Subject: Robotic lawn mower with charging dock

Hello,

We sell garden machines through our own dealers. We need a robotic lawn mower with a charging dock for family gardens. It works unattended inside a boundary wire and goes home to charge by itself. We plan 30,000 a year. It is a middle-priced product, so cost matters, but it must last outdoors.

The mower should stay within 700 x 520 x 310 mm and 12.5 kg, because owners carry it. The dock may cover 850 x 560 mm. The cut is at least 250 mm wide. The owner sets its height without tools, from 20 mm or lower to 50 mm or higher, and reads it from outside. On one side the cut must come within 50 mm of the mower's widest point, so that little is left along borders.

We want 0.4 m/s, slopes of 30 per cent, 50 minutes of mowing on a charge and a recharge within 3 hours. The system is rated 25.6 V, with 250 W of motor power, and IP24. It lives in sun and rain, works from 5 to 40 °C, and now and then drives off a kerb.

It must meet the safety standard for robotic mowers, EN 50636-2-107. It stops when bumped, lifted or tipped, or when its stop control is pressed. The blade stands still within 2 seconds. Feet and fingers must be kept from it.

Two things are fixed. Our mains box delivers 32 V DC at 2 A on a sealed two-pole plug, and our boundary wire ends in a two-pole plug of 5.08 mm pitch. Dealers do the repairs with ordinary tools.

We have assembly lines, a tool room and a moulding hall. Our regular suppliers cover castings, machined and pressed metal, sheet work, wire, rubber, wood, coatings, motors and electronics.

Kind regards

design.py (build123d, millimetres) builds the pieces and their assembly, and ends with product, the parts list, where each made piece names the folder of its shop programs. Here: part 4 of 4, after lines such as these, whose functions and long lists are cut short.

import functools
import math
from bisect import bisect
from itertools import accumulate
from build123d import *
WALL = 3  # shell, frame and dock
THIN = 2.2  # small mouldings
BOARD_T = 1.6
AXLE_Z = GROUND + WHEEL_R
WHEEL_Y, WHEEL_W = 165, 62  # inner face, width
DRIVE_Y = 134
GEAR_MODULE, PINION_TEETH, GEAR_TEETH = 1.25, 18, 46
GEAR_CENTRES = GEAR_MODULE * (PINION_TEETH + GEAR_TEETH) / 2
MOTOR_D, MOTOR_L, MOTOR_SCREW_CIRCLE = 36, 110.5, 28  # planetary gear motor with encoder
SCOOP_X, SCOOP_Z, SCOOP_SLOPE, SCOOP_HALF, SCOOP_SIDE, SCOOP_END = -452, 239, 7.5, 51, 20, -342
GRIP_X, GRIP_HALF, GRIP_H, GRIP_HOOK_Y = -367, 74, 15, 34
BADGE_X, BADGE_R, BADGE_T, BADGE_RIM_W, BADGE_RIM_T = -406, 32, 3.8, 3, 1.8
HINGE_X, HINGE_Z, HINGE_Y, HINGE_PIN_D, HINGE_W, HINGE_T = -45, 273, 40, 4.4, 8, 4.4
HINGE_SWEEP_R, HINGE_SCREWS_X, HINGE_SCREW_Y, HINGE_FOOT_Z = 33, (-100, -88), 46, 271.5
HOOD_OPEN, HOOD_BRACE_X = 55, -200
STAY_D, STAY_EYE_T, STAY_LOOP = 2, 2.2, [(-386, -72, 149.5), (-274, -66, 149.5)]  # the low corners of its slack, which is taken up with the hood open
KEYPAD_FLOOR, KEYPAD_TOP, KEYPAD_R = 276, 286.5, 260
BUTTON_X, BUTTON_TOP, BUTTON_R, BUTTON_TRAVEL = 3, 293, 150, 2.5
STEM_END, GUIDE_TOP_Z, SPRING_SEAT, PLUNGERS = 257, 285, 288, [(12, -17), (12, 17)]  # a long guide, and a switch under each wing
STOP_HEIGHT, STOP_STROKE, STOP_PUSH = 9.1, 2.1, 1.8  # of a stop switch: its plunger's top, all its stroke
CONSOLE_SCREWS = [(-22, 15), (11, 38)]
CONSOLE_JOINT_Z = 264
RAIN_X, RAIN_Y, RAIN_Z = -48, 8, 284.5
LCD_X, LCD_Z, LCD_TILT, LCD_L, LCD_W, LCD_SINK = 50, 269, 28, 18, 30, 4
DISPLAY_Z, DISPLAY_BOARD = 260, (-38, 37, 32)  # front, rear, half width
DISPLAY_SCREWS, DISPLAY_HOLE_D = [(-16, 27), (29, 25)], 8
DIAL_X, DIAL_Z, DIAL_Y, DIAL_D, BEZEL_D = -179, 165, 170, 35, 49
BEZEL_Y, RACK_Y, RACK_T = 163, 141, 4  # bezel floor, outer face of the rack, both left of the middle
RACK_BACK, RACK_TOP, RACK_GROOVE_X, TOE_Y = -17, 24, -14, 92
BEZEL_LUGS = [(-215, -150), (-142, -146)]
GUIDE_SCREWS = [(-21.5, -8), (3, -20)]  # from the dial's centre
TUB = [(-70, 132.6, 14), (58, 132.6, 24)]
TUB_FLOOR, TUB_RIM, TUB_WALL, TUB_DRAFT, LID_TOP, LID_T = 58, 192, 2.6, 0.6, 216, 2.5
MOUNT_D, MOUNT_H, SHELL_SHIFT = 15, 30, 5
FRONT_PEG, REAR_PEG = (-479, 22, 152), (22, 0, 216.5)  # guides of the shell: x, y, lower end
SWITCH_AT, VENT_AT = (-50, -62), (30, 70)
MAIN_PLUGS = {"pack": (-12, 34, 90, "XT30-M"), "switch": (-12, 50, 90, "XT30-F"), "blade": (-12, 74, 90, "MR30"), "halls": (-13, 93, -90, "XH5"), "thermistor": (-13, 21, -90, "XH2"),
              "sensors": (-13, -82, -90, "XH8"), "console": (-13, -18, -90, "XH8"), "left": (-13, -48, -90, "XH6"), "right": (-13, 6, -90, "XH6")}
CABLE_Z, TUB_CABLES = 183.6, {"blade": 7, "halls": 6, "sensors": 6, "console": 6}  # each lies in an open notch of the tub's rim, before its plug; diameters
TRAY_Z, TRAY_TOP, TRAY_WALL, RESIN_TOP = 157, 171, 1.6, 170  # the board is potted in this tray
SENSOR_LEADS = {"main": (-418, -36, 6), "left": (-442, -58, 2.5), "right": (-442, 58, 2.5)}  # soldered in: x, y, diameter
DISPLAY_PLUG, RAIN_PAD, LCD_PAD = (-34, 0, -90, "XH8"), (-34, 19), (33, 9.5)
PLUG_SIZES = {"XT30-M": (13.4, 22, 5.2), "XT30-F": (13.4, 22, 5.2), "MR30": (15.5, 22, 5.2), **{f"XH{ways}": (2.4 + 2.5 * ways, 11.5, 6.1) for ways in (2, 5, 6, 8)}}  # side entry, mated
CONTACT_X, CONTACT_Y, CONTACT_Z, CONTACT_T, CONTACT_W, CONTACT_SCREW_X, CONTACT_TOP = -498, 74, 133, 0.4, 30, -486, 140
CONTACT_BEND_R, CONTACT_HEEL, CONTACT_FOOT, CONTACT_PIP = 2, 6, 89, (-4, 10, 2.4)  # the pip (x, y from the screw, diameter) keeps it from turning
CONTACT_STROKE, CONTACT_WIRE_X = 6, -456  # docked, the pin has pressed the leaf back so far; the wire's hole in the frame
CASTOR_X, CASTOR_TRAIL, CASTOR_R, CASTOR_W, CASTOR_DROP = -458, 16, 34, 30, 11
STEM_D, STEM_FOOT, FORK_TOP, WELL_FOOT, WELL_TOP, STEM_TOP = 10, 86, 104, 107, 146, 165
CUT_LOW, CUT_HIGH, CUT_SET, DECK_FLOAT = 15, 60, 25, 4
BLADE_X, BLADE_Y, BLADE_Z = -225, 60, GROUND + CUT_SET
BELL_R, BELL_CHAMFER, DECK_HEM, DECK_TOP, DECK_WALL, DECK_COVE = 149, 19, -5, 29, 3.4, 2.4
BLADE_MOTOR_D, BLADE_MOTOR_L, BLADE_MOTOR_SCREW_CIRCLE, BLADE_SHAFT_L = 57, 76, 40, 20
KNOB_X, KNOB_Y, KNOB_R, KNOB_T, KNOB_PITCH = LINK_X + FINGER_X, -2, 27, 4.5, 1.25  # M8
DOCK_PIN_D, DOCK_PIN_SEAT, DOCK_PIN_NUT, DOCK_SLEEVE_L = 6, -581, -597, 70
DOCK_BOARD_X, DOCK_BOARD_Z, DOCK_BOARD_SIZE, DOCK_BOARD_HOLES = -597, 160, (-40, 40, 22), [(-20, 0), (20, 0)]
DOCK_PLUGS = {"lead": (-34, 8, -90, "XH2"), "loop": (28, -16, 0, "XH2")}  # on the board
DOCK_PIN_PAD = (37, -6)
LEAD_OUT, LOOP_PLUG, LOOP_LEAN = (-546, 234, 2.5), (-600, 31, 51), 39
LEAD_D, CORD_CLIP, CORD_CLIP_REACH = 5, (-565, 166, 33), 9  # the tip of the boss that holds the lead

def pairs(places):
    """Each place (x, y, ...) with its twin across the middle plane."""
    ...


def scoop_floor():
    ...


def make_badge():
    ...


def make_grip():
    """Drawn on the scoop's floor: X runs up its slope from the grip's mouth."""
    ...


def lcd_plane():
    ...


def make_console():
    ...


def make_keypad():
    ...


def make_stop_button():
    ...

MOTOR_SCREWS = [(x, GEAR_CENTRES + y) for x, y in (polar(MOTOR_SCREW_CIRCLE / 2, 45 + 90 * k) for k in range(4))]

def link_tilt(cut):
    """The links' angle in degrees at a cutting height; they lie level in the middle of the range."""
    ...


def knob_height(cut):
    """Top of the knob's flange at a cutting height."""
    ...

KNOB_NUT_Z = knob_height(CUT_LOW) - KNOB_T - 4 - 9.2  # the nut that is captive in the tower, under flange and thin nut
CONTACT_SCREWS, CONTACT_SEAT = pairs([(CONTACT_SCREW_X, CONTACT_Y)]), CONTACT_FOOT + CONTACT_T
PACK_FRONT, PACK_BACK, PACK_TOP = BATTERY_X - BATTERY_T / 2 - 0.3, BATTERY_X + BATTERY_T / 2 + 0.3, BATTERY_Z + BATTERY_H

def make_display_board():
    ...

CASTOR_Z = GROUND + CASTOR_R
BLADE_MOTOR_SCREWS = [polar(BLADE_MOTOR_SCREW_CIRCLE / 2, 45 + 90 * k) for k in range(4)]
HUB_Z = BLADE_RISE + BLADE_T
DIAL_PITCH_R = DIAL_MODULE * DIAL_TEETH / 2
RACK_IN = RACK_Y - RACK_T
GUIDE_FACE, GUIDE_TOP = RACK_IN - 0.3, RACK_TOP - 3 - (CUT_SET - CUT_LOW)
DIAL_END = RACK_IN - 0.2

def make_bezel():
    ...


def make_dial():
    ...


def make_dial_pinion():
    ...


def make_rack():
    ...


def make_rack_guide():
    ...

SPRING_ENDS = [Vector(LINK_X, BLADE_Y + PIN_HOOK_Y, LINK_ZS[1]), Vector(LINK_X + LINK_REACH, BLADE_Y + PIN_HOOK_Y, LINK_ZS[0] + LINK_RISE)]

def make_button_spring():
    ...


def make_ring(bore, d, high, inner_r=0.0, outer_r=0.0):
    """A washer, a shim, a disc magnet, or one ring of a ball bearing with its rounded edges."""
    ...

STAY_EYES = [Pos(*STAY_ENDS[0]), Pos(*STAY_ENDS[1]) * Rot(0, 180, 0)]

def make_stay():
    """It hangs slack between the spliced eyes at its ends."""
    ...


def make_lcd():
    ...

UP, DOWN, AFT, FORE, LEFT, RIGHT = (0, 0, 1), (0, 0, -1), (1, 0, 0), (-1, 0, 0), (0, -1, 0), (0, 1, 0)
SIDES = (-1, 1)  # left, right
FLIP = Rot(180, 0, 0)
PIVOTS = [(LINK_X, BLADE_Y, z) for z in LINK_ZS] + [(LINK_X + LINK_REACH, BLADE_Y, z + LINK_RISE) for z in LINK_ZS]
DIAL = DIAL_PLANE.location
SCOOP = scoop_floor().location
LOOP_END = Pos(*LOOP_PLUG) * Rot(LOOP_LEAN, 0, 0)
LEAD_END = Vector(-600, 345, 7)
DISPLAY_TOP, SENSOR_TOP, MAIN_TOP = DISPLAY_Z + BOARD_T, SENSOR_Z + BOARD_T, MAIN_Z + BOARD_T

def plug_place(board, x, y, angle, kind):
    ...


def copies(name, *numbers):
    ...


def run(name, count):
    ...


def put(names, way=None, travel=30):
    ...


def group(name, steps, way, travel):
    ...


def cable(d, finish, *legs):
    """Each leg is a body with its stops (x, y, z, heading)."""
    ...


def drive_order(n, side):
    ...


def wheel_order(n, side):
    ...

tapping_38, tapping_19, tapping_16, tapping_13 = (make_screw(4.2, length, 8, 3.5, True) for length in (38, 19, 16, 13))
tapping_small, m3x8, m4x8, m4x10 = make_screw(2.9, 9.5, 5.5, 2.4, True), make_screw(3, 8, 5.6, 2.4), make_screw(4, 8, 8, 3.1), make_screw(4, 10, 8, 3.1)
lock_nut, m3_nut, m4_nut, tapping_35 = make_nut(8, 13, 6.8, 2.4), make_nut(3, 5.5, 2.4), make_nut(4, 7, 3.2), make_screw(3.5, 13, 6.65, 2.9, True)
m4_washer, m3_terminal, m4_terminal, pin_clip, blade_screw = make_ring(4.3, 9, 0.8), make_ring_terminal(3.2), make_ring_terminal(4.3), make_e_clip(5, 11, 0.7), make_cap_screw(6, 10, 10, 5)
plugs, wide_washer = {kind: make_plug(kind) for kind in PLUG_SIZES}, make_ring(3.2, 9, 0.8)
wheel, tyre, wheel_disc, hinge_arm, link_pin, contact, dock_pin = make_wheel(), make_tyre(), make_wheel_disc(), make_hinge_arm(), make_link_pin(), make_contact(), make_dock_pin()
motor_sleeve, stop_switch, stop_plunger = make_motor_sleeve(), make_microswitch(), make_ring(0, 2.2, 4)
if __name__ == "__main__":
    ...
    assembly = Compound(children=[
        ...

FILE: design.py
        SCOOP * Pos(GRIP_X - SCOOP_X + 0.8, 0, 0) * make_grip(),  # Hood grip-1
        SCOOP * Pos(BADGE_X - SCOOP_X, 0, 0) * make_badge(),  # Badge-1
        *[Pos(HINGE_X, side * HINGE_Y, HINGE_Z) * Rot(90, 0, 0) * hinge_arm for side in SIDES],  # Hinge arm
        *[Pos(x, y, HINGE_FOOT_Z - WALL) * FLIP * tapping_small for x, y in pairs([(x, HINGE_SCREW_Y) for x in HINGE_SCREWS_X])],  # Hinge screw
        *[place * Pos(0, 0, STAY_EYE_T) * wide_washer for place in STAY_EYES],  # Stay washer
        *[place * Pos(0, 0, STAY_EYE_T + 0.8) * tapping_small for place in STAY_EYES],  # Stay screw
        Location() * make_stay(),  # Hood stay-1
        Location() * make_console(),  # Console-1
        *[Pos(x, y, CONSOLE_JOINT_Z + WALL) * tapping_small for x, y in pairs(CONSOLE_SCREWS)],  # Console screw
        Location() * make_keypad(),  # Keypad-1
        Location() * make_stop_button(),  # Stop button-1
        Pos(BUTTON_X, 0, KEYPAD_FLOOR) * make_button_spring(),  # Button spring-1
        Pos(BUTTON_X, 0, STEM_END) * FLIP * make_ring(5.3, 10, 1),  # Button washer-1
        Pos(BUTTON_X, 0, STEM_END - 1) * FLIP * tapping_13,  # Button screw-1
        lcd_plane().location * Pos(0, 0, -LCD_SINK) * make_lcd(),  # Display-1
        *[Pos(x, y, RAIN_Z) * m3x8 for x, y in pairs([(RAIN_X, RAIN_Y)])],  # Rain electrode
        *[Plane((x, y, RAIN_Z - 4), (0, y, 0), DOWN).location * m3_terminal for x, y in pairs([(RAIN_X, RAIN_Y)])],  # Rain terminal
        *[Pos(x, y, RAIN_Z - 4.7) * FLIP * m3_nut for x, y in pairs([(RAIN_X, RAIN_Y)])],  # Rain nut
        Pos(0, 0, DISPLAY_Z) * make_display_board(),  # Display board-1
        plug_place(Pos(0, 0, DISPLAY_Z), *DISPLAY_PLUG) * plugs[DISPLAY_PLUG[3]],  # Display board plug-1
        *[Pos(x, y, DISPLAY_TOP) * stop_switch for x, y in PLUNGERS],  # Stop switch
        *[Pos(x, y, DISPLAY_TOP + STOP_HEIGHT - 4) * stop_plunger for x, y in PLUNGERS],  # Stop switch plunger
        *[Pos(x, y, DISPLAY_Z) * FLIP * tapping_small for x, y in pairs(DISPLAY_SCREWS)],  # Display board screw
        DIAL * make_bezel(),  # Dial bezel-1
        *[Pos(x, y, DIAL_Z - 1.5) * FLIP * tapping_13 for x, y in BEZEL_LUGS],  # Bezel screw
        DIAL * make_dial(),  # Height dial-1
        DIAL * make_dial_pinion(),  # Dial pinion-1
        DIAL * Pos(0, 0, DIAL_END) * FLIP * m4_washer,  # Dial washer-1
        DIAL * Pos(0, 0, DIAL_END - 0.8) * FLIP * tapping_35,  # Dial screw-1
        DIAL * make_rack(),  # Rack-1
        DIAL * make_rack_guide(),  # Rack guide-1
        *[DIAL * Pos(x, y, GUIDE_FACE - THIN) * FLIP * tapping_small for x, y in GUIDE_SCREWS],  # Guide screw
    ])

    RED, BLACK, GREY, YELLOW, NATURAL = "#e0241c plastic", "#2b2b2d plastic", "#a9abb2 plastic", "#fbcb00 plastic", "#e8e6dc plastic"
    MADE = [
        ("Dock plate", "PP", BLACK), ("Dock cover", "ASA", GREY), ("Left rail", "mild steel S235", "black paint"), ("Right rail", "mild steel S235", "black paint"),
        ("Charging pin", "stainless steel 304", "stainless steel"), ("Dock board", "FR4", "green"),
        ("Chassis", "PP-GF30", BLACK), ("Lid", "PP-GF30", BLACK), ("Lid seal", "foam", "black rubber"), ("Main board", "FR4", "green"), ("Battery strap", "PP", BLACK),
        ("Sensor board", "FR4", "green"), ("Sensor tray", "ASA", BLACK), ("Charging contact", "stainless spring steel 301", "stainless steel"),
        ("Motor plate", "PA6-GF30", BLACK), ("Gear case", "PA6-GF30", BLACK), ("Drive gasket", "foam", "black rubber"), ("Pinion", "sintered steel", "blackened steel"),
        ("Gear wheel", "acetal (POM)", NATURAL), ("Axle", "stainless steel 303", "stainless steel"), ("Wheel", "PP-GF30", BLACK), ("Tyre", "TPE", "#3a3838 rubber"), ("Wheel disc", "ASA", YELLOW),
        ("Castor fork", "PA6-GF30", BLACK), ("Castor stem", "stainless steel 304", "stainless steel"), ("Castor wheel", "PP", "#8c8e92 plastic"), ("Castor axle", "cold-heading steel C10C", "zinc steel"),
        ("Deck", "PP-GF30", BLACK), ("Skid", "PP-GF30", BLACK), ("Motor cup", "PP-GF30", BLACK), ("Blade hub", "PA6-GF30", YELLOW), ("Blade", "alloy steel 42CrMo4", "blackened steel"),
        ("Hub core", "sintered steel", "blackened steel"), ("Blade guard", "mild steel S235", "zinc steel"),
        ("Lower link", "PA6-GF30", BLACK), ("Upper link", "PA6-GF30", BLACK), ("Link pin", "cold-heading steel C10C", "zinc steel"), ("Balance spring", "stainless steel 304", "stainless steel"),
        ("Height knob", "acetal (POM)", YELLOW), ("Skirt", "PP", "#38383a plastic"), ("Surround", "ASA", RED), ("Hood", "ASA", RED), ("Hood grip", "ASA", "#141416 plastic"), ("Badge", "ASA", YELLOW),
        ("Hinge arm", "PA6-GF30", BLACK), ("Console", "ASA", "#1c1c22 plastic"), ("Keypad", "TPE", "#66686c rubber"), ("Stop button", "ASA", RED), ("Button spring", "stainless steel 304", "stainless steel"),
        ("Display board", "FR4", "green"), ("Dial bezel", "ASA", BLACK), ("Height dial", "acetal (POM)", "#38383a plastic"), ("Dial pinion", "acetal (POM)", NATURAL), ("Rack", "PA6", NATURAL), ("Rack guide", "ASA", BLACK),
    ]
    STANDARD = {  # the metric screws and plain nuts go in with thread locker, which is no piece
        "TAPPING 4.2x38": ("Drive screw",), "TAPPING 4.2x19": ("Cover screw",), "TAPPING 4.2x16": ("Lid screw", "Skid screw", "Surround screw"),
        "TAPPING 4.2x13": ("Strap screw", "Cup screw", "Button screw", "Bezel screw", "Peg screw"), "TAPPING 3.5x13": ("Dial screw", "Guard screw"),
        "TAPPING 2.9x9.5": ("Dock board screw", "Cord clip screw", "Main board screw", "Sensor board screw", "Contact screw", "Hinge screw", "Console screw", "Display board screw", "Guide screw", "Keeper screw", "Stay screw"),
        "ISO7045 M3x8": ("Gear motor screw", "Rain electrode"), "ISO7045 M4x8": ("Mount foot screw", "Mount head screw"), "ISO7045 M4x10": ("Hub screw", "Blade motor screw", "Rail screw"),
        "ISO4762 M6x10": ("Blade screw",), "ISO4017 M8x50": ("Height screw",), "ISO4035 M8": ("Knob nut",), "ISO7040 M8": ("Tower nut", "Stop nut"), "ISO4032 M3": ("Rain nut",), "ISO4032 M4": ("Pin nut",),
        "ISO7089 M4": ("Pin washer", "Dial washer"), "ISO7089 M5": ("Button washer",), "DIN6799 5": ("Link pin clip",), "DIN6799 7": ("Axle clip",), "DIN6799 8": ("Stem clip",),
        "MAGNET 6x3": ("Bump magnet", "Catch magnet", "Lift magnet"),
    }
    GEAR_MOTOR = "brushed 24 V motor with 36 mm planetary gearbox 51:1, 110 rpm, 1.5 N m, 1 A, and Hall encoder"
    BLADE_MOTOR = "brushless motor 57 mm, 24 V, 200 W, 3500 rpm, 0.55 N m, 10 A, IP54, sealed ball bearings, Hall sensors, thermal cut-out"
    MOUNT, ROCKER, MICROSWITCH = "rubber buffer mount 15 x 30 M4, two tapped holes", "round rocker switch 23 mm, 16 A, sealed", "sealed long-stroke microswitch 13.3 x 5.3, 30 V 0.1 A"  # the rocker's panel gasket, like the vent's, is not drawn
    LOOP = "two-pole plug-in terminal 5.08 mm with moulded cable socket"
    BEARING_608, BEARING_6001 = "sealed ball bearing 608-2RS, 8 x 22 x 7", "sealed ball bearing 6001-2RS, 12 x 28 x 8"
    UNITS = [
        *[(f"{name} bearing {ring} ring", sold_as, "bearing steel", "steel", grams) for name, sold_as, masses in (("Journal", BEARING_608, (9, 3)), ("Castor", BEARING_608, (9, 3)), ("Axle", BEARING_6001, (16, 6)))
          for ring, grams in zip(("outer", "inner"), masses)],
        ("Gear motor", GEAR_MOTOR, "steel", "steel", 409), ("Gear motor shaft", GEAR_MOTOR, "steel C45", "steel", 11),
        ("Blade motor", BLADE_MOTOR, "steel", "blackened steel", 770), ("Blade motor rotor", BLADE_MOTOR, "steel", "steel", 270),
        ("Battery", "lithium iron phosphate battery pack 25.6 V 3 Ah, eight 26650 cells, with protection board and thermistor", "lithium cells", "#2a5db0 plastic", 1040),
        ("Mount foot", MOUNT, "zinc steel", "zinc steel", 2.5), ("Mount head", MOUNT, "zinc steel", "zinc steel", 2.5), ("Mount rubber", MOUNT, "rubber", "black rubber", 4),
        ("Safety switch", ROCKER, "PA6", BLACK, 5), ("Safety switch rocker", ROCKER, "PA6", RED, 1.5), ("Stop switch", MICROSWITCH, "PBT", BLACK, 0.6), ("Stop switch plunger", MICROSWITCH, "POM", RED, 0.01),
        ("Axle seal", "radial shaft seal 12 x 22 x 7 AS, NBR", "rubber NBR", "black rubber", 3), ("Castor bush", "flanged plain bush 10 x 12 x 10, flange 18, plastic", "PA6", "dark grey plastic", 0.7),
        ("Wheel shim", "shim ring DIN 988 12 x 18 x 0.5", "stainless steel", "stainless steel", 0.6), ("Castor shim", "shim ring DIN 988 8 x 14 x 0.5", "stainless steel", "stainless steel", 0.4),
        ("Peg washer", "large washer ISO7093 M5, 15 x 1", "zinc steel", "zinc steel", 1.2), *[(name, "large washer ISO7093 M3, 9 x 0.8", "zinc steel", "zinc steel", 0.35) for name in ("Keeper washer", "Stay washer")],
        ("Circlip", "external circlip DIN 471 12 x 1", "spring steel", "blackened steel", 0.5), ("Vent", "snap-in membrane vent for a 10 mm hole", "PA6", BLACK, 0.8),
        ("Cable grommet", "slit slide-in cable grommet 14 x 16, for a 6 mm cable", "rubber EPDM", "black rubber", 1.2), ("Motor cable grommet", "slit slide-in cable grommet 14 x 16, for a 7 mm cable", "rubber EPDM", "black rubber", 1.1),
        ("Motor sleeve", "flanged compression limiter for M4, 6 x 3.4", "zinc steel", "zinc steel", 0.7), ("Hub washer", "large washer ISO7093 M4, 12 x 1", "zinc steel", "zinc steel", 0.8),
        ("Sensor resin", "two-part polyurethane potting resin", "resin", BLACK, 35), ("Battery pad", "self-adhesive foam tape 25 x 3", "foam", "black rubber", 1.5),
        ("Cord clip", "nylon P-clip for a 5 mm cable", "PA6", NATURAL, 0.6), ("Display", "LCD glass 30 x 14, 3 V, I2C, with adhesive cover lens", "glass", "#4a5a50 plastic", 3),
        *[(name, "XT30 connector, side entry, header and plug, 15 A, 30 A peak", "PA6", YELLOW, 3) for name in ("Battery plug", "Safety switch plug")],
        ("Blade motor plug", "MR30 connector, side entry, header and plug, 3-way, 15 A, 30 A peak", "PA6", YELLOW, 4),
        *[(name, f"JST XH connector, side entry, header and plug, {ways}-way, 3 A", "PA6", NATURAL, round(0.2 * ways + 0.2, 1))
          for name, ways in (("Two-way plug", 2), ("Five-way plug", 5), ("Six-way plug", 6), ("Eight-way plug", 8), ("Dock board plug", 2), ("Display board plug", 8))],
        ("Contact terminal", "crimp ring terminal M3", "copper", "tin", 0.6), ("Rain terminal", "crimp ring terminal M3", "copper", "tin", 0.6), ("Pin terminal", "crimp ring terminal M4", "copper", "tin", 0.7),
        ("Hood stay", "braided polyester cord 2 mm, with two spliced eyes", "cord", "black fabric", 1), ("Pin sleeve", "rubber sleeve 5.8 x 7, EPDM", "rubber EPDM", "black rubber", 1),
        ("Boundary wire plug", LOOP, "PA6", "#8fd6a0 plastic", 3), ("Boundary wire socket", LOOP, "PVC", "#141416 plastic", 7), ("Supply plug", "sealed two-pole low-voltage plug 32 V 3 A, to the mains box", "PVC", "#141416 plastic", 9),
    ]
    pieces = {name: {"folder": name.lower().replace(" ", "_"), "material": material, "finish": finish} for name, material, finish in MADE}
    pieces |= {name: {"bought": size} for size, names in STANDARD.items() for name in names}
    pieces |= {name: {"bought": sold_as, "material": material, "finish": finish, "grams": grams} for name, sold_as, material, finish, grams in UNITS}
    for name in ("Rain electrode", "Rain nut", "Rail screw"):
        pieces[name] |= {"material": "stainless steel 304", "finish": "stainless steel"}
    tapped = lambda d, pitch, places, start, end: [{"male": False, "d": d, "pitch": pitch, "from": [x, y, start], "to": [x, y, end]} for x, y in places]
    pieces["Gear motor"]["threads"] = tapped(3, 0.5, [(x, y - GEAR_CENTRES) for x, y in MOTOR_SCREWS], 0, -7)
    pieces["Blade motor"]["threads"] = tapped(4, 0.7, BLADE_MOTOR_SCREWS, 0, -8)
    pieces["Blade motor rotor"]["threads"] = tapped(4, 0.7, [(0, 0)], BLADE_SHAFT_L, BLADE_SHAFT_L - 10)
    pieces["Mount foot"]["threads"] = pieces["Mount head"]["threads"] = tapped(4, 0.7, [(0, 0)], 0, 6)
    for name in ("Charging contact", "Circlip", "Cable grommet", "Motor cable grommet", "Mount rubber"):
        pieces[name]["flexible"] = True

    turning = ("Axle", "Gear wheel", "Wheel", "Tyre", "Wheel disc", "Wheel shim", "Circlip", "Journal bearing inner ring", "Axle bearing inner ring")
    ones = lambda *names: [f"{name}-1" for name in names]
    bodies = {
        "dock": [*ones("Dock plate", "Dock cover", "Left rail", "Right rail", "Dock board", "Cord clip", "Cord clip screw", "Boundary wire plug", "Boundary wire socket", "Supply plug"),
                 *[copy for name in ("Cover screw", "Rail screw", "Charging pin", "Pin sleeve", "Pin washer", "Pin terminal", "Pin nut", "Dock board plug", "Dock board screw") for copy in run(name, 2)]],
        "chassis": [*ones("Chassis", "Lid", "Lid seal", "Vent", "Motor cable grommet", "Battery pad", "Safety switch", "Main board", "Battery plug", "Safety switch plug", "Blade motor plug", "Five-way plug", "Two-way plug",
                          "Battery", "Battery strap", "Sensor board", "Sensor tray", "Sensor resin", "Tower nut", "Keeper washer", "Keeper screw"),
                    *[copy for name in ("Eight-way plug", "Six-way plug", "Strap screw", "Charging contact", "Contact terminal", "Contact screw", "Motor plate", "Gear case", "Drive gasket", "Gear motor",
                                        "Journal bearing outer ring", "Axle bearing outer ring", "Axle seal", "Castor bush", "Link pin", "Link pin clip") for copy in run(name, 2)],
                    *run("Lid screw", 8), *run("Cable grommet", 3), *run("Main board screw", 7), *run("Sensor board screw", 4), *run("Drive screw", 8), *run("Gear motor screw", 8),
                    *run("Mount foot", 4), *run("Mount rubber", 4), *run("Mount foot screw", 4), "Balance spring-1"],
        "left wheel": [f"{name}-1" for name in turning], "right wheel": [f"{name}-2" for name in turning],
        "left pinion": ["Pinion-1", "Gear motor shaft-1"], "right pinion": ["Pinion-2", "Gear motor shaft-2"],
        "castor": [*ones("Castor stem", "Castor fork", "Stem clip", "Lift magnet", "Castor axle", "Axle clip"), *run("Castor bearing inner ring", 2), *run("Castor shim", 2)],
        "castor wheel": ["Castor wheel-1", *run("Castor bearing outer ring", 2)],
        "knob": ones("Height knob", "Height screw", "Knob nut", "Stop nut"),
        "upper link": ["Upper link-1"], "lower link": ["Lower link-1"],
        "deck": [*ones("Deck", "Skid", "Blade guard", "Motor cup", "Blade motor"), *run("Skid screw", 3), *run("Cup screw", 3), *[copy for name in ("Guard screw", "Motor sleeve", "Blade motor screw") for copy in run(name, 4)],
                 *copies("Link pin", 3, 4), *copies("Link pin clip", 3, 4)],
        "blade": [*ones("Blade", "Blade hub", "Hub core", "Blade motor rotor", "Hub washer", "Hub screw"), *run("Blade screw", 2)],
        "shell": [*ones("Skirt", "Surround", "Bump magnet", "Catch magnet", "Console", "Keypad", "Button spring", "Display", "Display board", "Display board plug", "Dial bezel", "Rack guide", "Stay washer", "Stay screw", "Hood stay"),
                  *[copy for name in ("Stop switch", "Rain electrode", "Rain terminal", "Rain nut", "Bezel screw", "Guide screw", "Peg washer", "Peg screw") for copy in run(name, 2)],
                  *[copy for name in ("Mount head", "Mount head screw", "Console screw", "Display board screw") for copy in run(name, 4)], *run("Surround screw", 6)],
        "hood": [*ones("Hood", "Hood grip", "Badge"), "Catch magnet-2", "Stay washer-2", "Stay screw-2", *run("Hinge arm", 2), *run("Hinge screw", 4)],
        "stop button": ones("Stop button", "Button washer", "Button screw"), "left stop plunger": ["Stop switch plunger-1"], "right stop plunger": ["Stop switch plunger-2"], "rocker": ["Safety switch rocker-1"],
        "rack": ["Rack-1"], "dial": ones("Height dial", "Dial pinion", "Dial washer", "Dial screw"),
    }
    joins = [[f"{a}-{n}", f"{b}-{n}", how] for n in (1, 2) for a, b, how in (
        ("Journal bearing outer ring", "Motor plate", "press"), ("Journal bearing inner ring", "Axle", "press"), ("Axle bearing outer ring", "Gear case", "press"), ("Axle bearing inner ring", "Axle", "press"),
        ("Axle seal", "Gear case", "press"), ("Gear wheel", "Axle", "press"), ("Tyre", "Wheel", "overmould"), ("Wheel disc", "Tyre", "snap"), ("Circlip", "Axle", "snap"), ("Pin sleeve", "Charging pin", "press"),
        ("Pinion", "Gear motor shaft", "glue"),  # retaining compound; the flat carries the torque
        ("Gear case", "Motor plate", "glue"),  # a liquid gasket, which a knife parts again; the drive's screws carry the load
    )]
    sockets = [*ones("Battery plug", "Safety switch plug", "Blade motor plug", "Five-way plug", "Two-way plug"), *run("Six-way plug", 2), *run("Eight-way plug", 2)]
    joins += [[copy, f"{on}-1", how] for names, on, how in (
        (sockets, "Main board", "solder"),  # of each plug only the header is soldered, and the lead's half pulls out
        (ones("Sensor board", "Sensor tray"), "Sensor resin", "glue"), (["Display board plug-1", *run("Stop switch", 2)], "Display board", "solder"), (run("Dock board plug", 2), "Dock board", "solder"),
        (ones("Vent", "Safety switch"), "Lid", "snap"), (["Keypad-1"], "Console", "snap"), (["Hood grip-1"], "Hood", "snap"), (run("Charging pin", 2), "Dock plate", "press"),
        (["Tower nut-1", *run("Castor bush", 2)], "Chassis", "press"), (["Castor fork-1"], "Castor stem", "press"), (run("Castor bearing outer ring", 2), "Castor wheel", "press"), (["Blade hub-1"], "Hub core", "overmould"),
        (["Lift magnet-1"], "Castor stem", "glue"), (ones("Bump magnet", "Catch magnet"), "Surround", "glue"), (["Catch magnet-2", "Badge-1"], "Hood", "glue"), (["Display-1"], "Console", "glue"),
        (["Battery pad-1"], "Battery", "glue")) for copy in names]
    joins += [["Hood stay-1", screw, "tie"] for screw in run("Stay screw", 2)]

    turns = lambda cut: round((knob_height(cut) - knob_height(CUT_SET)) / KNOB_PITCH * 360)
    link_range = [round(link_tilt(cut) - link_tilt(CUT_SET), 2) for cut in (CUT_LOW, CUT_HIGH + DECK_FLOAT)]
    joint = lambda name, kind, on, moves, at, axis, **more: {"name": name, "type": kind, "on": on, "moves": moves, "at": list(at), "axis": list(axis), **more}
    OFF_DOCK = 660
    joints = [
        joint("travel", "slide", "dock", "chassis", (0, 0, AXLE_Z), AFT, range=[0, OFF_DOCK], lifts_off=True, comes_out=True),
        *[joint(f"{name} wheel", "hinge", "chassis", f"{name} wheel", (0, side * (WHEEL_Y + WHEEL_W / 2), AXLE_Z), RIGHT) for name, side in zip(("left", "right"), SIDES)],
        *[joint(f"{name} pinion", "hinge", "chassis", f"{name} pinion", (0, side * DRIVE_Y, AXLE_Z + GEAR_CENTRES), RIGHT) for name, side in zip(("left", "right"), SIDES)],
        joint("castor", "turn-slide", "chassis", "castor", (CASTOR_X, 0, WELL_FOOT), UP, range={"slide": [-CASTOR_DROP, 0], "turn": [-180, 180]}, after={"travel": OFF_DOCK}),
        joint("castor wheel", "hinge", "castor", "castor wheel", (CASTOR_X + CASTOR_TRAIL, 0, CASTOR_Z), RIGHT),
        joint("cutting height", "screw", "chassis", "knob", (KNOB_X, KNOB_Y, KNOB_NUT_Z), UP, pitch=KNOB_PITCH, range=[turns(CUT_LOW), turns(CUT_HIGH)],
              after={"deck lift": link_range[1]}, holds_by=["Tower nut-1", "Height screw-1"]),  # the nut's nylon ring
        joint("deck lift", "hinge", "chassis", "upper link", PIVOTS[1], LEFT, range=link_range, after={"cutting height": turns(CUT_LOW)}, holds_by=["Upper link-1", "Height knob-1"]),  # only the deck's weight keeps the finger on the knob, and a bump lifts it off
        joint("deck pivot", "hinge", "upper link", "deck", PIVOTS[3], LEFT),
        joint("lower link", "hinge", "chassis", "lower link", PIVOTS[0], LEFT),
        joint("blade", "hinge", "deck", "blade", (BLADE_X, BLADE_Y, BLADE_Z + HUB_Z), UP),
        joint("bump", "slide", "chassis", "shell", FRONT_PEG, AFT, range=[-SHELL_SHIFT, SHELL_SHIFT]),  # the rubber mounts centre the shell, and its pegs leave it a little play in the other ways
        joint("hood", "hinge", "shell", "hood", (HINGE_X, 0, HINGE_Z), RIGHT, range=[0, HOOD_OPEN], holds_by="hand"),  # let go, it falls shut, and two magnets keep it so
        joint("stop button", "slide", "shell", "stop button", (BUTTON_X, 0, KEYPAD_FLOOR), DOWN, range=[0, BUTTON_TRAVEL]),
        *[joint(f"{name} stop plunger", "slide", "shell", f"{name} stop plunger", (*place, DISPLAY_TOP + 6), DOWN, range=[0, STOP_STROKE]) for name, place in zip(("left", "right"), PLUNGERS)],
        joint("safety switch", "hinge", "chassis", "rocker", (*SWITCH_AT, LID_TOP), RIGHT, range=[0, 20], holds_by=["Safety switch-1", "Safety switch rocker-1"]),
        joint("rack", "slide", "shell", "rack", (DIAL_X + RACK_GROOVE_X, -RACK_IN, DIAL_Z), UP, range=[CUT_LOW - CUT_SET, CUT_HIGH + DECK_FLOAT - CUT_SET]),
        joint("dial", "hinge", "shell", "dial", (DIAL_X, -BEZEL_Y, DIAL_Z), RIGHT),
    ]

    castor_order = [put("Castor wheel-1"), *[put([f"Castor bearing outer ring-{n}", f"Castor bearing inner ring-{n}"], way, 12) for n, way in ((1, LEFT), (2, RIGHT))], put("Castor shim-1", LEFT, 5), put("Castor shim-2", RIGHT, 5)]
    castor_order = [put("Castor fork-1"), put("Castor stem-1", UP, 25), *group("castor wheel", castor_order, DOWN, 50), put("Castor axle-1", LEFT, 50), put("Axle clip-1", DOWN, 15)]
    deck_order = [put("Deck-1"), put(ones("Blade motor", "Blade motor rotor"), UP, 25), put(run("Motor sleeve", 4), DOWN, 8), put(run("Blade motor screw", 4), DOWN, 12),
                  put("Motor cup-1", UP, 80), put(run("Cup screw", 3), UP, 16), put("Skid-1", DOWN, 20), put(run("Skid screw", 3), DOWN, 28),
                  *group("blade hub", [put("Hub core-1"), put("Blade hub-1", UP, 15)], DOWN, 30),  # injected round the core
                  put("Hub washer-1", DOWN, 10), put("Hub screw-1", DOWN, 15), put("Blade-1", DOWN, 20), put(run("Blade screw", 2), DOWN, 16), put("Blade guard-1", DOWN, 10), put(run("Guard screw", 4), DOWN, 16)]
    lid_order = [put("Lid-1"), put("Vent-1", UP, 8), put(ones("Safety switch", "Safety switch rocker"), UP, 30), put("Lid seal-1", DOWN, 10)]
    dial_order = [put("Dial bezel-1"), put("Height dial-1", LEFT, 45), put("Dial pinion-1", RIGHT, 10), put("Dial washer-1", RIGHT, 5), put("Dial screw-1", RIGHT, 20), put("Rack-1", RIGHT, 10), put("Rack guide-1", RIGHT, 10), put(run("Guide screw", 2), RIGHT, 14)]
    shell_order = [put("Skirt-1"), *group("height dial", dial_order, RIGHT, 40), put(run("Bezel screw", 2), DOWN, 18),
                   *group("surround", [put("Surround-1"), put("Bump magnet-1", DOWN, 6), put("Catch magnet-1", UP, 6), put("Stay washer-1", UP, 6), put("Stay screw-1", UP, 14)], UP, 110), put(run("Surround screw", 6), UP, 70)]
    hood_order = [put("Hood-1"), put("Hood grip-1", tuple(scoop_floor().z_dir), 25), put("Badge-1", UP, 10), put("Catch magnet-2", DOWN, 6), put(run("Hinge arm", 2), DOWN, 20), put(run("Hinge screw", 4), DOWN, 14),
                  put("Stay washer-2", DOWN, 6), put("Stay screw-2", DOWN, 14)]
    display_order = [put("Display board-1"), *[put([f"Stop switch-{n}", f"Stop switch plunger-{n}"], UP, 8) for n in (1, 2)], put("Display board plug-1", UP, 8)]
    console_order = [put("Console-1"), put("Display-1", DOWN, 20), put(run("Rain electrode", 2), UP, 14), put("Button spring-1", UP, 15), put("Stop button-1", UP, 40), put("Button washer-1", DOWN, 10), put("Button screw-1", DOWN, 18),
                     *group("display board", display_order, DOWN, 25), put(run("Display board screw", 4), DOWN, 14), put(run("Rain terminal", 2), DOWN, 10), put(run("Rain nut", 2), DOWN, 10)]

    mower_order = [
        put("Chassis-1"), put("Castor bush-1", UP, 14), put("Castor bush-2", DOWN, 14), put("Tower nut-1", UP, 12), put("Keeper washer-1", UP, 5), put("Keeper screw-1", UP, 14), *drive_order(1, -1), *drive_order(2, 1),
        *group("battery", [put("Battery-1"), put("Battery pad-1", UP, 8)], UP, 140), put("Battery strap-1", UP, 130), put(run("Strap screw", 2), UP, 120),
        *group("castor", castor_order, DOWN, 70), put("Stem clip-1", FORE, 12), put("Lift magnet-1", UP, 6),
        *group("main board", [put("Main board-1"), put(sockets, UP, 10)], UP, 25), put(run("Main board screw", 7), UP, 20), put(["Motor cable grommet-1", *run("Cable grommet", 3)], UP, 20),
        put(run("Charging contact", 2), DOWN, 60), put(run("Contact terminal", 2), DOWN, 10), put(run("Contact screw", 2), DOWN, 15),
        *group("sensors", [put("Sensor tray-1"), put("Sensor board-1", UP, 15), {"put": ["Sensor resin-1"], "in_place": "poured"}], UP, 20), put(run("Sensor board screw", 4), UP, 14),
        *[put([f"Mount foot-{n}", f"Mount rubber-{n}", f"Mount head-{n}"], UP, 20) for n in range(1, 5)], put(run("Mount foot screw", 4), DOWN, 70),
        *group("height knob", [put("Height knob-1"), put("Height screw-1", UP, 80), put("Knob nut-1", DOWN, 50)], UP, 50), put("Stop nut-1", DOWN, 40),
        *group("deck", deck_order, DOWN, 90), put("Lower link-1", UP, 90), put("Upper link-1", UP, 30), put(run("Link pin", 4), LEFT, 75), put(run("Link pin clip", 4), UP, 10), put("Balance spring-1", RIGHT, 15),
        *group("lid", lid_order, UP, 30), put(run("Lid screw", 8), UP, 25),
        *group("shell", shell_order, UP, 170), put(run("Mount head screw", 4), UP, 40), put(run("Peg washer", 2), DOWN, 45), put(run("Peg screw", 2), DOWN, 55),
        *group("hood", hood_order, UP, 60), {"put": ["Hood stay-1"], "in_place": "tied"},  # its eyes go on before their screws, the lower one with the hood open
        *group("console", console_order, UP, 45), put(run("Console screw", 4), UP, 25), put("Keypad-1", UP, 30), *wheel_order(1, -1), *wheel_order(2, 1),
    ]
    order = [put("Dock plate-1"), put(run("Charging pin", 2), AFT, 35), put(run("Pin sleeve", 2), AFT, 85), put(run("Pin washer", 2), FORE, 45), put(run("Pin terminal", 2), FORE, 45), put(run("Pin nut", 2), FORE, 45),
             *group("dock board", [put("Dock board-1"), put(run("Dock board plug", 2), FORE, 8)], FORE, 35), put(run("Dock board screw", 2), FORE, 35),
             put("Cord clip-1", FORE, 45), put("Cord clip screw-1", FORE, 45), put("Dock cover-1", FORE, 90), put(run("Cover screw", 2), FORE, 35),
             put(ones("Boundary wire plug", "Boundary wire socket"), FORE, 40), put("Supply plug-1", UP, 20), put(ones("Left rail", "Right rail"), UP, 30), put(run("Rail screw", 2), DOWN, 25),
             *group("mower", mower_order, AFT, OFF_DOCK)]

    # Supply: the pack gives 25.6 V, 13 A and 24 A for a second, through an XT30 plug, a 15 A fuse and the safety switch; behind that switch all is dead, on the dock too.
    # Charging: 29.0 V, 1.5 A from the dock's pins, through the contacts, a 2 A fuse, a transistor and a diode to the pack's side of the switch. The controller ends the charge at 28.6 V, and allows it only while the pack's thermistor reads 0 to 45 C.
    # Drive rail: 25.6 V behind a 30 A relay, whose coil hangs on a 0.2 A resettable fuse and the left stop switch. The controller reads the right one and the rail itself, and keeps the relay off until a key is pressed. Gate rail: 5 V, 0.1 A. Logic rail: 3.3 V, 0.5 A.
    # Wheel motors, 1 A rated and limited to 2 A: an H bridge each; six cores carry the motor and its encoder. A second relay drops with the first, and shorts both motors as their brake.
    # Blade motor, 10 A rated: three half bridges over a shunt, whose comparator cuts them at 22 A; three cores carry the phases, five the Hall sensors. The bridges brake it, and the dropped relay lays a resistor across them.
    # Sensor board: two pickup coils and the linear Hall sensors for lift and bump, on eight cores. Display board: keys, stop switches, display and rain electrodes, on eight cores.
    # Dock: 32 V, 2 A from the mains box on the black lead; its board feeds the pins, limited to 1.5 A in a short too, and drives the boundary wire through the grey cable.
    def mouth(name, aside=0.0):
        x, y, _, kind = MAIN_PLUGS[name]
        return x - PLUG_SIZES[kind][1] / 2, y + aside, CABLE_Z

    def leaving(name):
        """From its plug out through its grommet; outside, each cable first falls, so that water drips off it."""
        return (*mouth(name), FORE), (TUB[0][0] - 4, MAIN_PLUGS[name][1], CABLE_Z, FORE)

    def from_pack(x, end):
        _, y, z = end
        return "chassis", (x, 95, PACK_TOP, UP), (x, 83, 149, LEFT), (x, y + 13, 149, LEFT), (x, y, 162, UP), (x, y, z - 12, UP), (x + 12, y, z, AFT), (*end, AFT)

    def from_switch(x, end):
        y = SWITCH_AT[1]
        return "chassis", (x, y, LID_TOP - 25, DOWN), (x, y + 11, 180, RIGHT), (x, y + 40, 198, RIGHT), (x, end[1] - 20, 198, RIGHT), (x + 11, end[1] - 2, 189, (1, 0.4, -0.6)), (*end, AFT)

    motor_top, motor_lead_y = BLADE_Z + DECK_TOP + BLADE_MOTOR_L, DRIVE_Y - MOTOR_L - 4.5
    lean = (0, math.sin(math.radians(LOOP_LEAN)), -math.cos(math.radians(LOOP_LEAN)))
    dock_x, held = DOCK_BOARD_X - BOARD_T - 3, (CORD_CLIP[0] - LEAD_D / 2 - 1.2, CORD_CLIP[1] + CORD_CLIP_REACH)
    cables = [
        cable(3, "red rubber", from_pack(-55, mouth("pack", -2.5))),
        cable(3, "black rubber", from_pack(-47, mouth("pack", 2.5))),
        cable(2.5, "grey rubber", from_pack(-40, mouth("thermistor"))),
        *[cable(3, "red rubber", from_switch(SWITCH_AT[0] + side * 3.5, mouth("switch", -side * 2.5))) for side in SIDES],  # long enough to lay the lid beside the tub
        cable(4, "grey rubber", ("chassis", (0, -motor_lead_y, 148.8, RIGHT), (-13, -6, 148.8, FORE), (-27, -20, 149.5, LEFT), (-35, -48, 167, UP), (*mouth("left"), AFT))),
        cable(4, "grey rubber", ("chassis", (0, motor_lead_y, 148.8, LEFT), (-13, 6, 148.8, FORE), (-18, 6, 148.8, FORE), (-35.5, 6, 166.5, UP), (*mouth("right"), AFT))),
        *[cable(TUB_CABLES[name], "black rubber", ("chassis", *leaving(name), (-122, y + 13, 172, FORE)),
                ("deck", (BLADE_X + 34, y + 3, motor_top + 52, FORE), (BLADE_X + 10, y, motor_top + 28, DOWN), (BLADE_X + 10, y, motor_top, DOWN))) for name, y in (("blade", BLADE_Y - 1), ("halls", BLADE_Y + 11))],
        cable(TUB_CABLES["sensors"], "grey rubber", ("chassis", *leaving("sensors"), (-100, -76, 158, (-0.1, 0.3, -1)), (-130, -56, 132, FORE), (-338, -44, 132, FORE), (-372, -38, 166, UP), (-395, -36, 194, FORE),
                                                     (*SENSOR_LEADS["main"][:2], RESIN_TOP + 1, DOWN), (*SENSOR_LEADS["main"][:2], SENSOR_TOP, DOWN))),
        cable(TUB_CABLES["console"], "grey rubber", ("chassis", *leaving("console"), (-112, -18, 172, FORE), (-140, -16, 200, UP)),  # its loop lets the console lie beside its place
              ("shell", (-84, -3, DISPLAY_TOP + 3, AFT), (DISPLAY_PLUG[0] - 5.75, 0, DISPLAY_TOP + 3, AFT))),
        *[cable(2.5, finish, ("chassis", (x + 16, y, CONTACT_FOOT - 2, AFT), (CONTACT_WIRE_X, y, CONTACT_FOOT + 12, UP), (CONTACT_WIRE_X, y, 125, UP), (-461, SENSOR_LEADS[name][1], 171, UP), (-451.5, SENSOR_LEADS[name][1], 180.5, AFT),
                              (*SENSOR_LEADS[name][:2], RESIN_TOP + 1, DOWN), (*SENSOR_LEADS[name][:2], SENSOR_TOP, DOWN)))
          for (x, y), name, finish in zip(CONTACT_SCREWS, ("left", "right"), ("black rubber", "red rubber"))],
        *[cable(1.2, "blue rubber", ("shell", (RAIN_X, side * (RAIN_Y + 16), RAIN_Z - 6, (0, side, 0)), (RAIN_X + 6, side * 29, 272, (0.7, 0, -0.7)), (RAIN_PAD[0], side * RAIN_PAD[1], DISPLAY_TOP, DOWN))) for side in SIDES],
        cable(0.4, "#c98a2b plastic", ("shell", (LCD_X - 12, LCD_PAD[1], 268.6, FORE), (2, LCD_PAD[1], 270.5, FORE), (-1, LCD_PAD[1], 267.5, DOWN), (2, LCD_PAD[1], 264.5, AFT),
                                       (LCD_PAD[0] - 3, LCD_PAD[1], 264.5, AFT), (*LCD_PAD, DISPLAY_TOP, DOWN))),  # the display's flex is latched before the board goes on, and folds
        *[cable(2, finish, ("dock", (DOCK_PIN_NUT - 2.8, side * (CONTACT_Y - 16), CONTACT_Z, (0, -side, 0)), (-589, side * 39, 145, (0, -0.2 * side, 1)), (DOCK_BOARD_X, side * DOCK_PIN_PAD[0], DOCK_BOARD_Z + DOCK_PIN_PAD[1], FORE)))
          for side, finish in zip(SIDES, ("black rubber", "red rubber"))],
        cable(6, "#c9c9c4 rubber", ("dock", (dock_x, -DOCK_PLUGS["loop"][0], DOCK_BOARD_Z + DOCK_PLUGS["loop"][1] - 5.75, DOWN), (-600.5, -27, 122, (0, 0.15, -1)), (*(LOOP_END * Pos(0, 0, 50)).position, lean))),
        cable(LEAD_D, "black rubber", ("dock", (dock_x, 5.75 - DOCK_PLUGS["lead"][0], DOCK_BOARD_Z + DOCK_PLUGS["lead"][1], RIGHT), (-599, 105, 158, (0.05, 1, -0.45)), (-590, 148, 112, (0.2, 0.45, -1)), (*held, CORD_CLIP[2] + 6, DOWN), (*held, CORD_CLIP[2] - 6, DOWN),
                                  (LEAD_OUT[0], 216, LEAD_OUT[2], RIGHT), (*LEAD_OUT, RIGHT), (-570, 264, 2.5, (-0.55, 1, 0)), (-581, 291, 2.5, (-0.3, 1, 0)), (*LEAD_END, (-0.3, 1, 0)))),
    ]

    gear_ratio = GEAR_TEETH / PINION_TEETH
    product = {
        "name": "Robotic lawn mower with charging dock",
        "yearly": 30000,
        "pieces": pieces,
        "bodies": bodies,
        "joins": joins,
        "joints": joints,
        "stops": [{"joint": "stop button", "at": BUTTON_TRAVEL, "between": ["Stop button-1", "Console-1"]}, {"joint": "bump", "at": SHELL_SHIFT, "between": ["Skirt-1", "Chassis-1"]}],
        "loops": [{"between": ["lower link", "deck"], "at": list(PIVOTS[2]), "axis": list(LEFT)}],
        "couples": [
            *[{"follows": f"{name} wheel", "drive": "travel", "between": [f"Tyre-{n}", "Dock plate-1"], "friction": True} for n, name in ((1, "left"), (2, "right"))],
            *[{"follows": f"{name} pinion", "drive": f"{name} wheel", "ratio": -gear_ratio, "between": [f"Pinion-{n}", f"Gear wheel-{n}"]} for n, name in ((1, "left"), (2, "right"))],
            {"follows": "dial", "drive": "rack", "ratio": math.degrees(1 / DIAL_PITCH_R), "between": ["Dial pinion-1", "Rack-1"]},
        ],
        "followers": [
            {"joint": "castor.slide", "between": ["Castor wheel-1", "Dock plate-1"], "toward": -1},
            {"joint": "rack", "between": ["Rack-1", "Deck-1"], "toward": -1},
            *[{"joint": f"{name} stop plunger", "between": [f"Stop switch plunger-{n}", "Stop button-1"], "toward": -1} for n, name in ((1, "left"), (2, "right"))],
        ],
        "bends": [[f"Charging contact-{n}", f"Charging pin-{n}"] for n in (1, 2)] + [[f"Mount rubber-{n}", f"Mount head-{n}"] for n in range(1, 5)],  # a mount's rubber is bonded to its head, which shears it
        "slings": [["Hood stay-1", "shell", "hood"]],
        "springs": [
            {"copy": "Balance spring-1", "from": ["chassis", list(SPRING_ENDS[0])], "to": ["deck", list(SPRING_ENDS[1])]},
            {"copy": "Button spring-1", "from": ["shell", [BUTTON_X, 0, KEYPAD_FLOOR]], "to": ["stop button", [BUTTON_X, 0, SPRING_SEAT]]},
        ],
        "cables": cables,
        "order": order,
        "drives": [
            *[{"joint": f"{name} wheel", "by": [f"Gear motor-{n}", f"Gear motor shaft-{n}"], "rated": 3.4, "peak": 7, "speed": 255} for n, name in ((1, "left"), (2, "right"))],
            {"joint": "blade", "by": ["Blade motor-1", "Blade motor rotor-1"], "rated": 0.55, "peak": 1.2, "speed": 21000},
        ],
        "show": [
            {"move": {"travel": 260}, "seconds": 1.5},
            {"move": {"hood": HOOD_OPEN}, "seconds": 0.8},
            {"move": {"cutting height": turns(CUT_HIGH), "deck lift": round(link_tilt(CUT_HIGH) - link_tilt(CUT_SET) + 0.2, 1)}, "seconds": 1.2},
            {"move": {"hood": 0, "cutting height": 0, "deck lift": 0}, "seconds": 0.8},
            {"move": {"blade": -1440, "travel": 120, "bump": SHELL_SHIFT}, "seconds": 1.5, "steady": True},
            {"move": {"travel": 0, "bump": 0, "stop button": BUTTON_TRAVEL}, "seconds": 1},
        ],
        "spec": {"volts": 25.6, "watts": 250, "ip": 24, "grams": 13000},  # the mower's 11 kg, and an estimate of 2 kg for the dock
    }
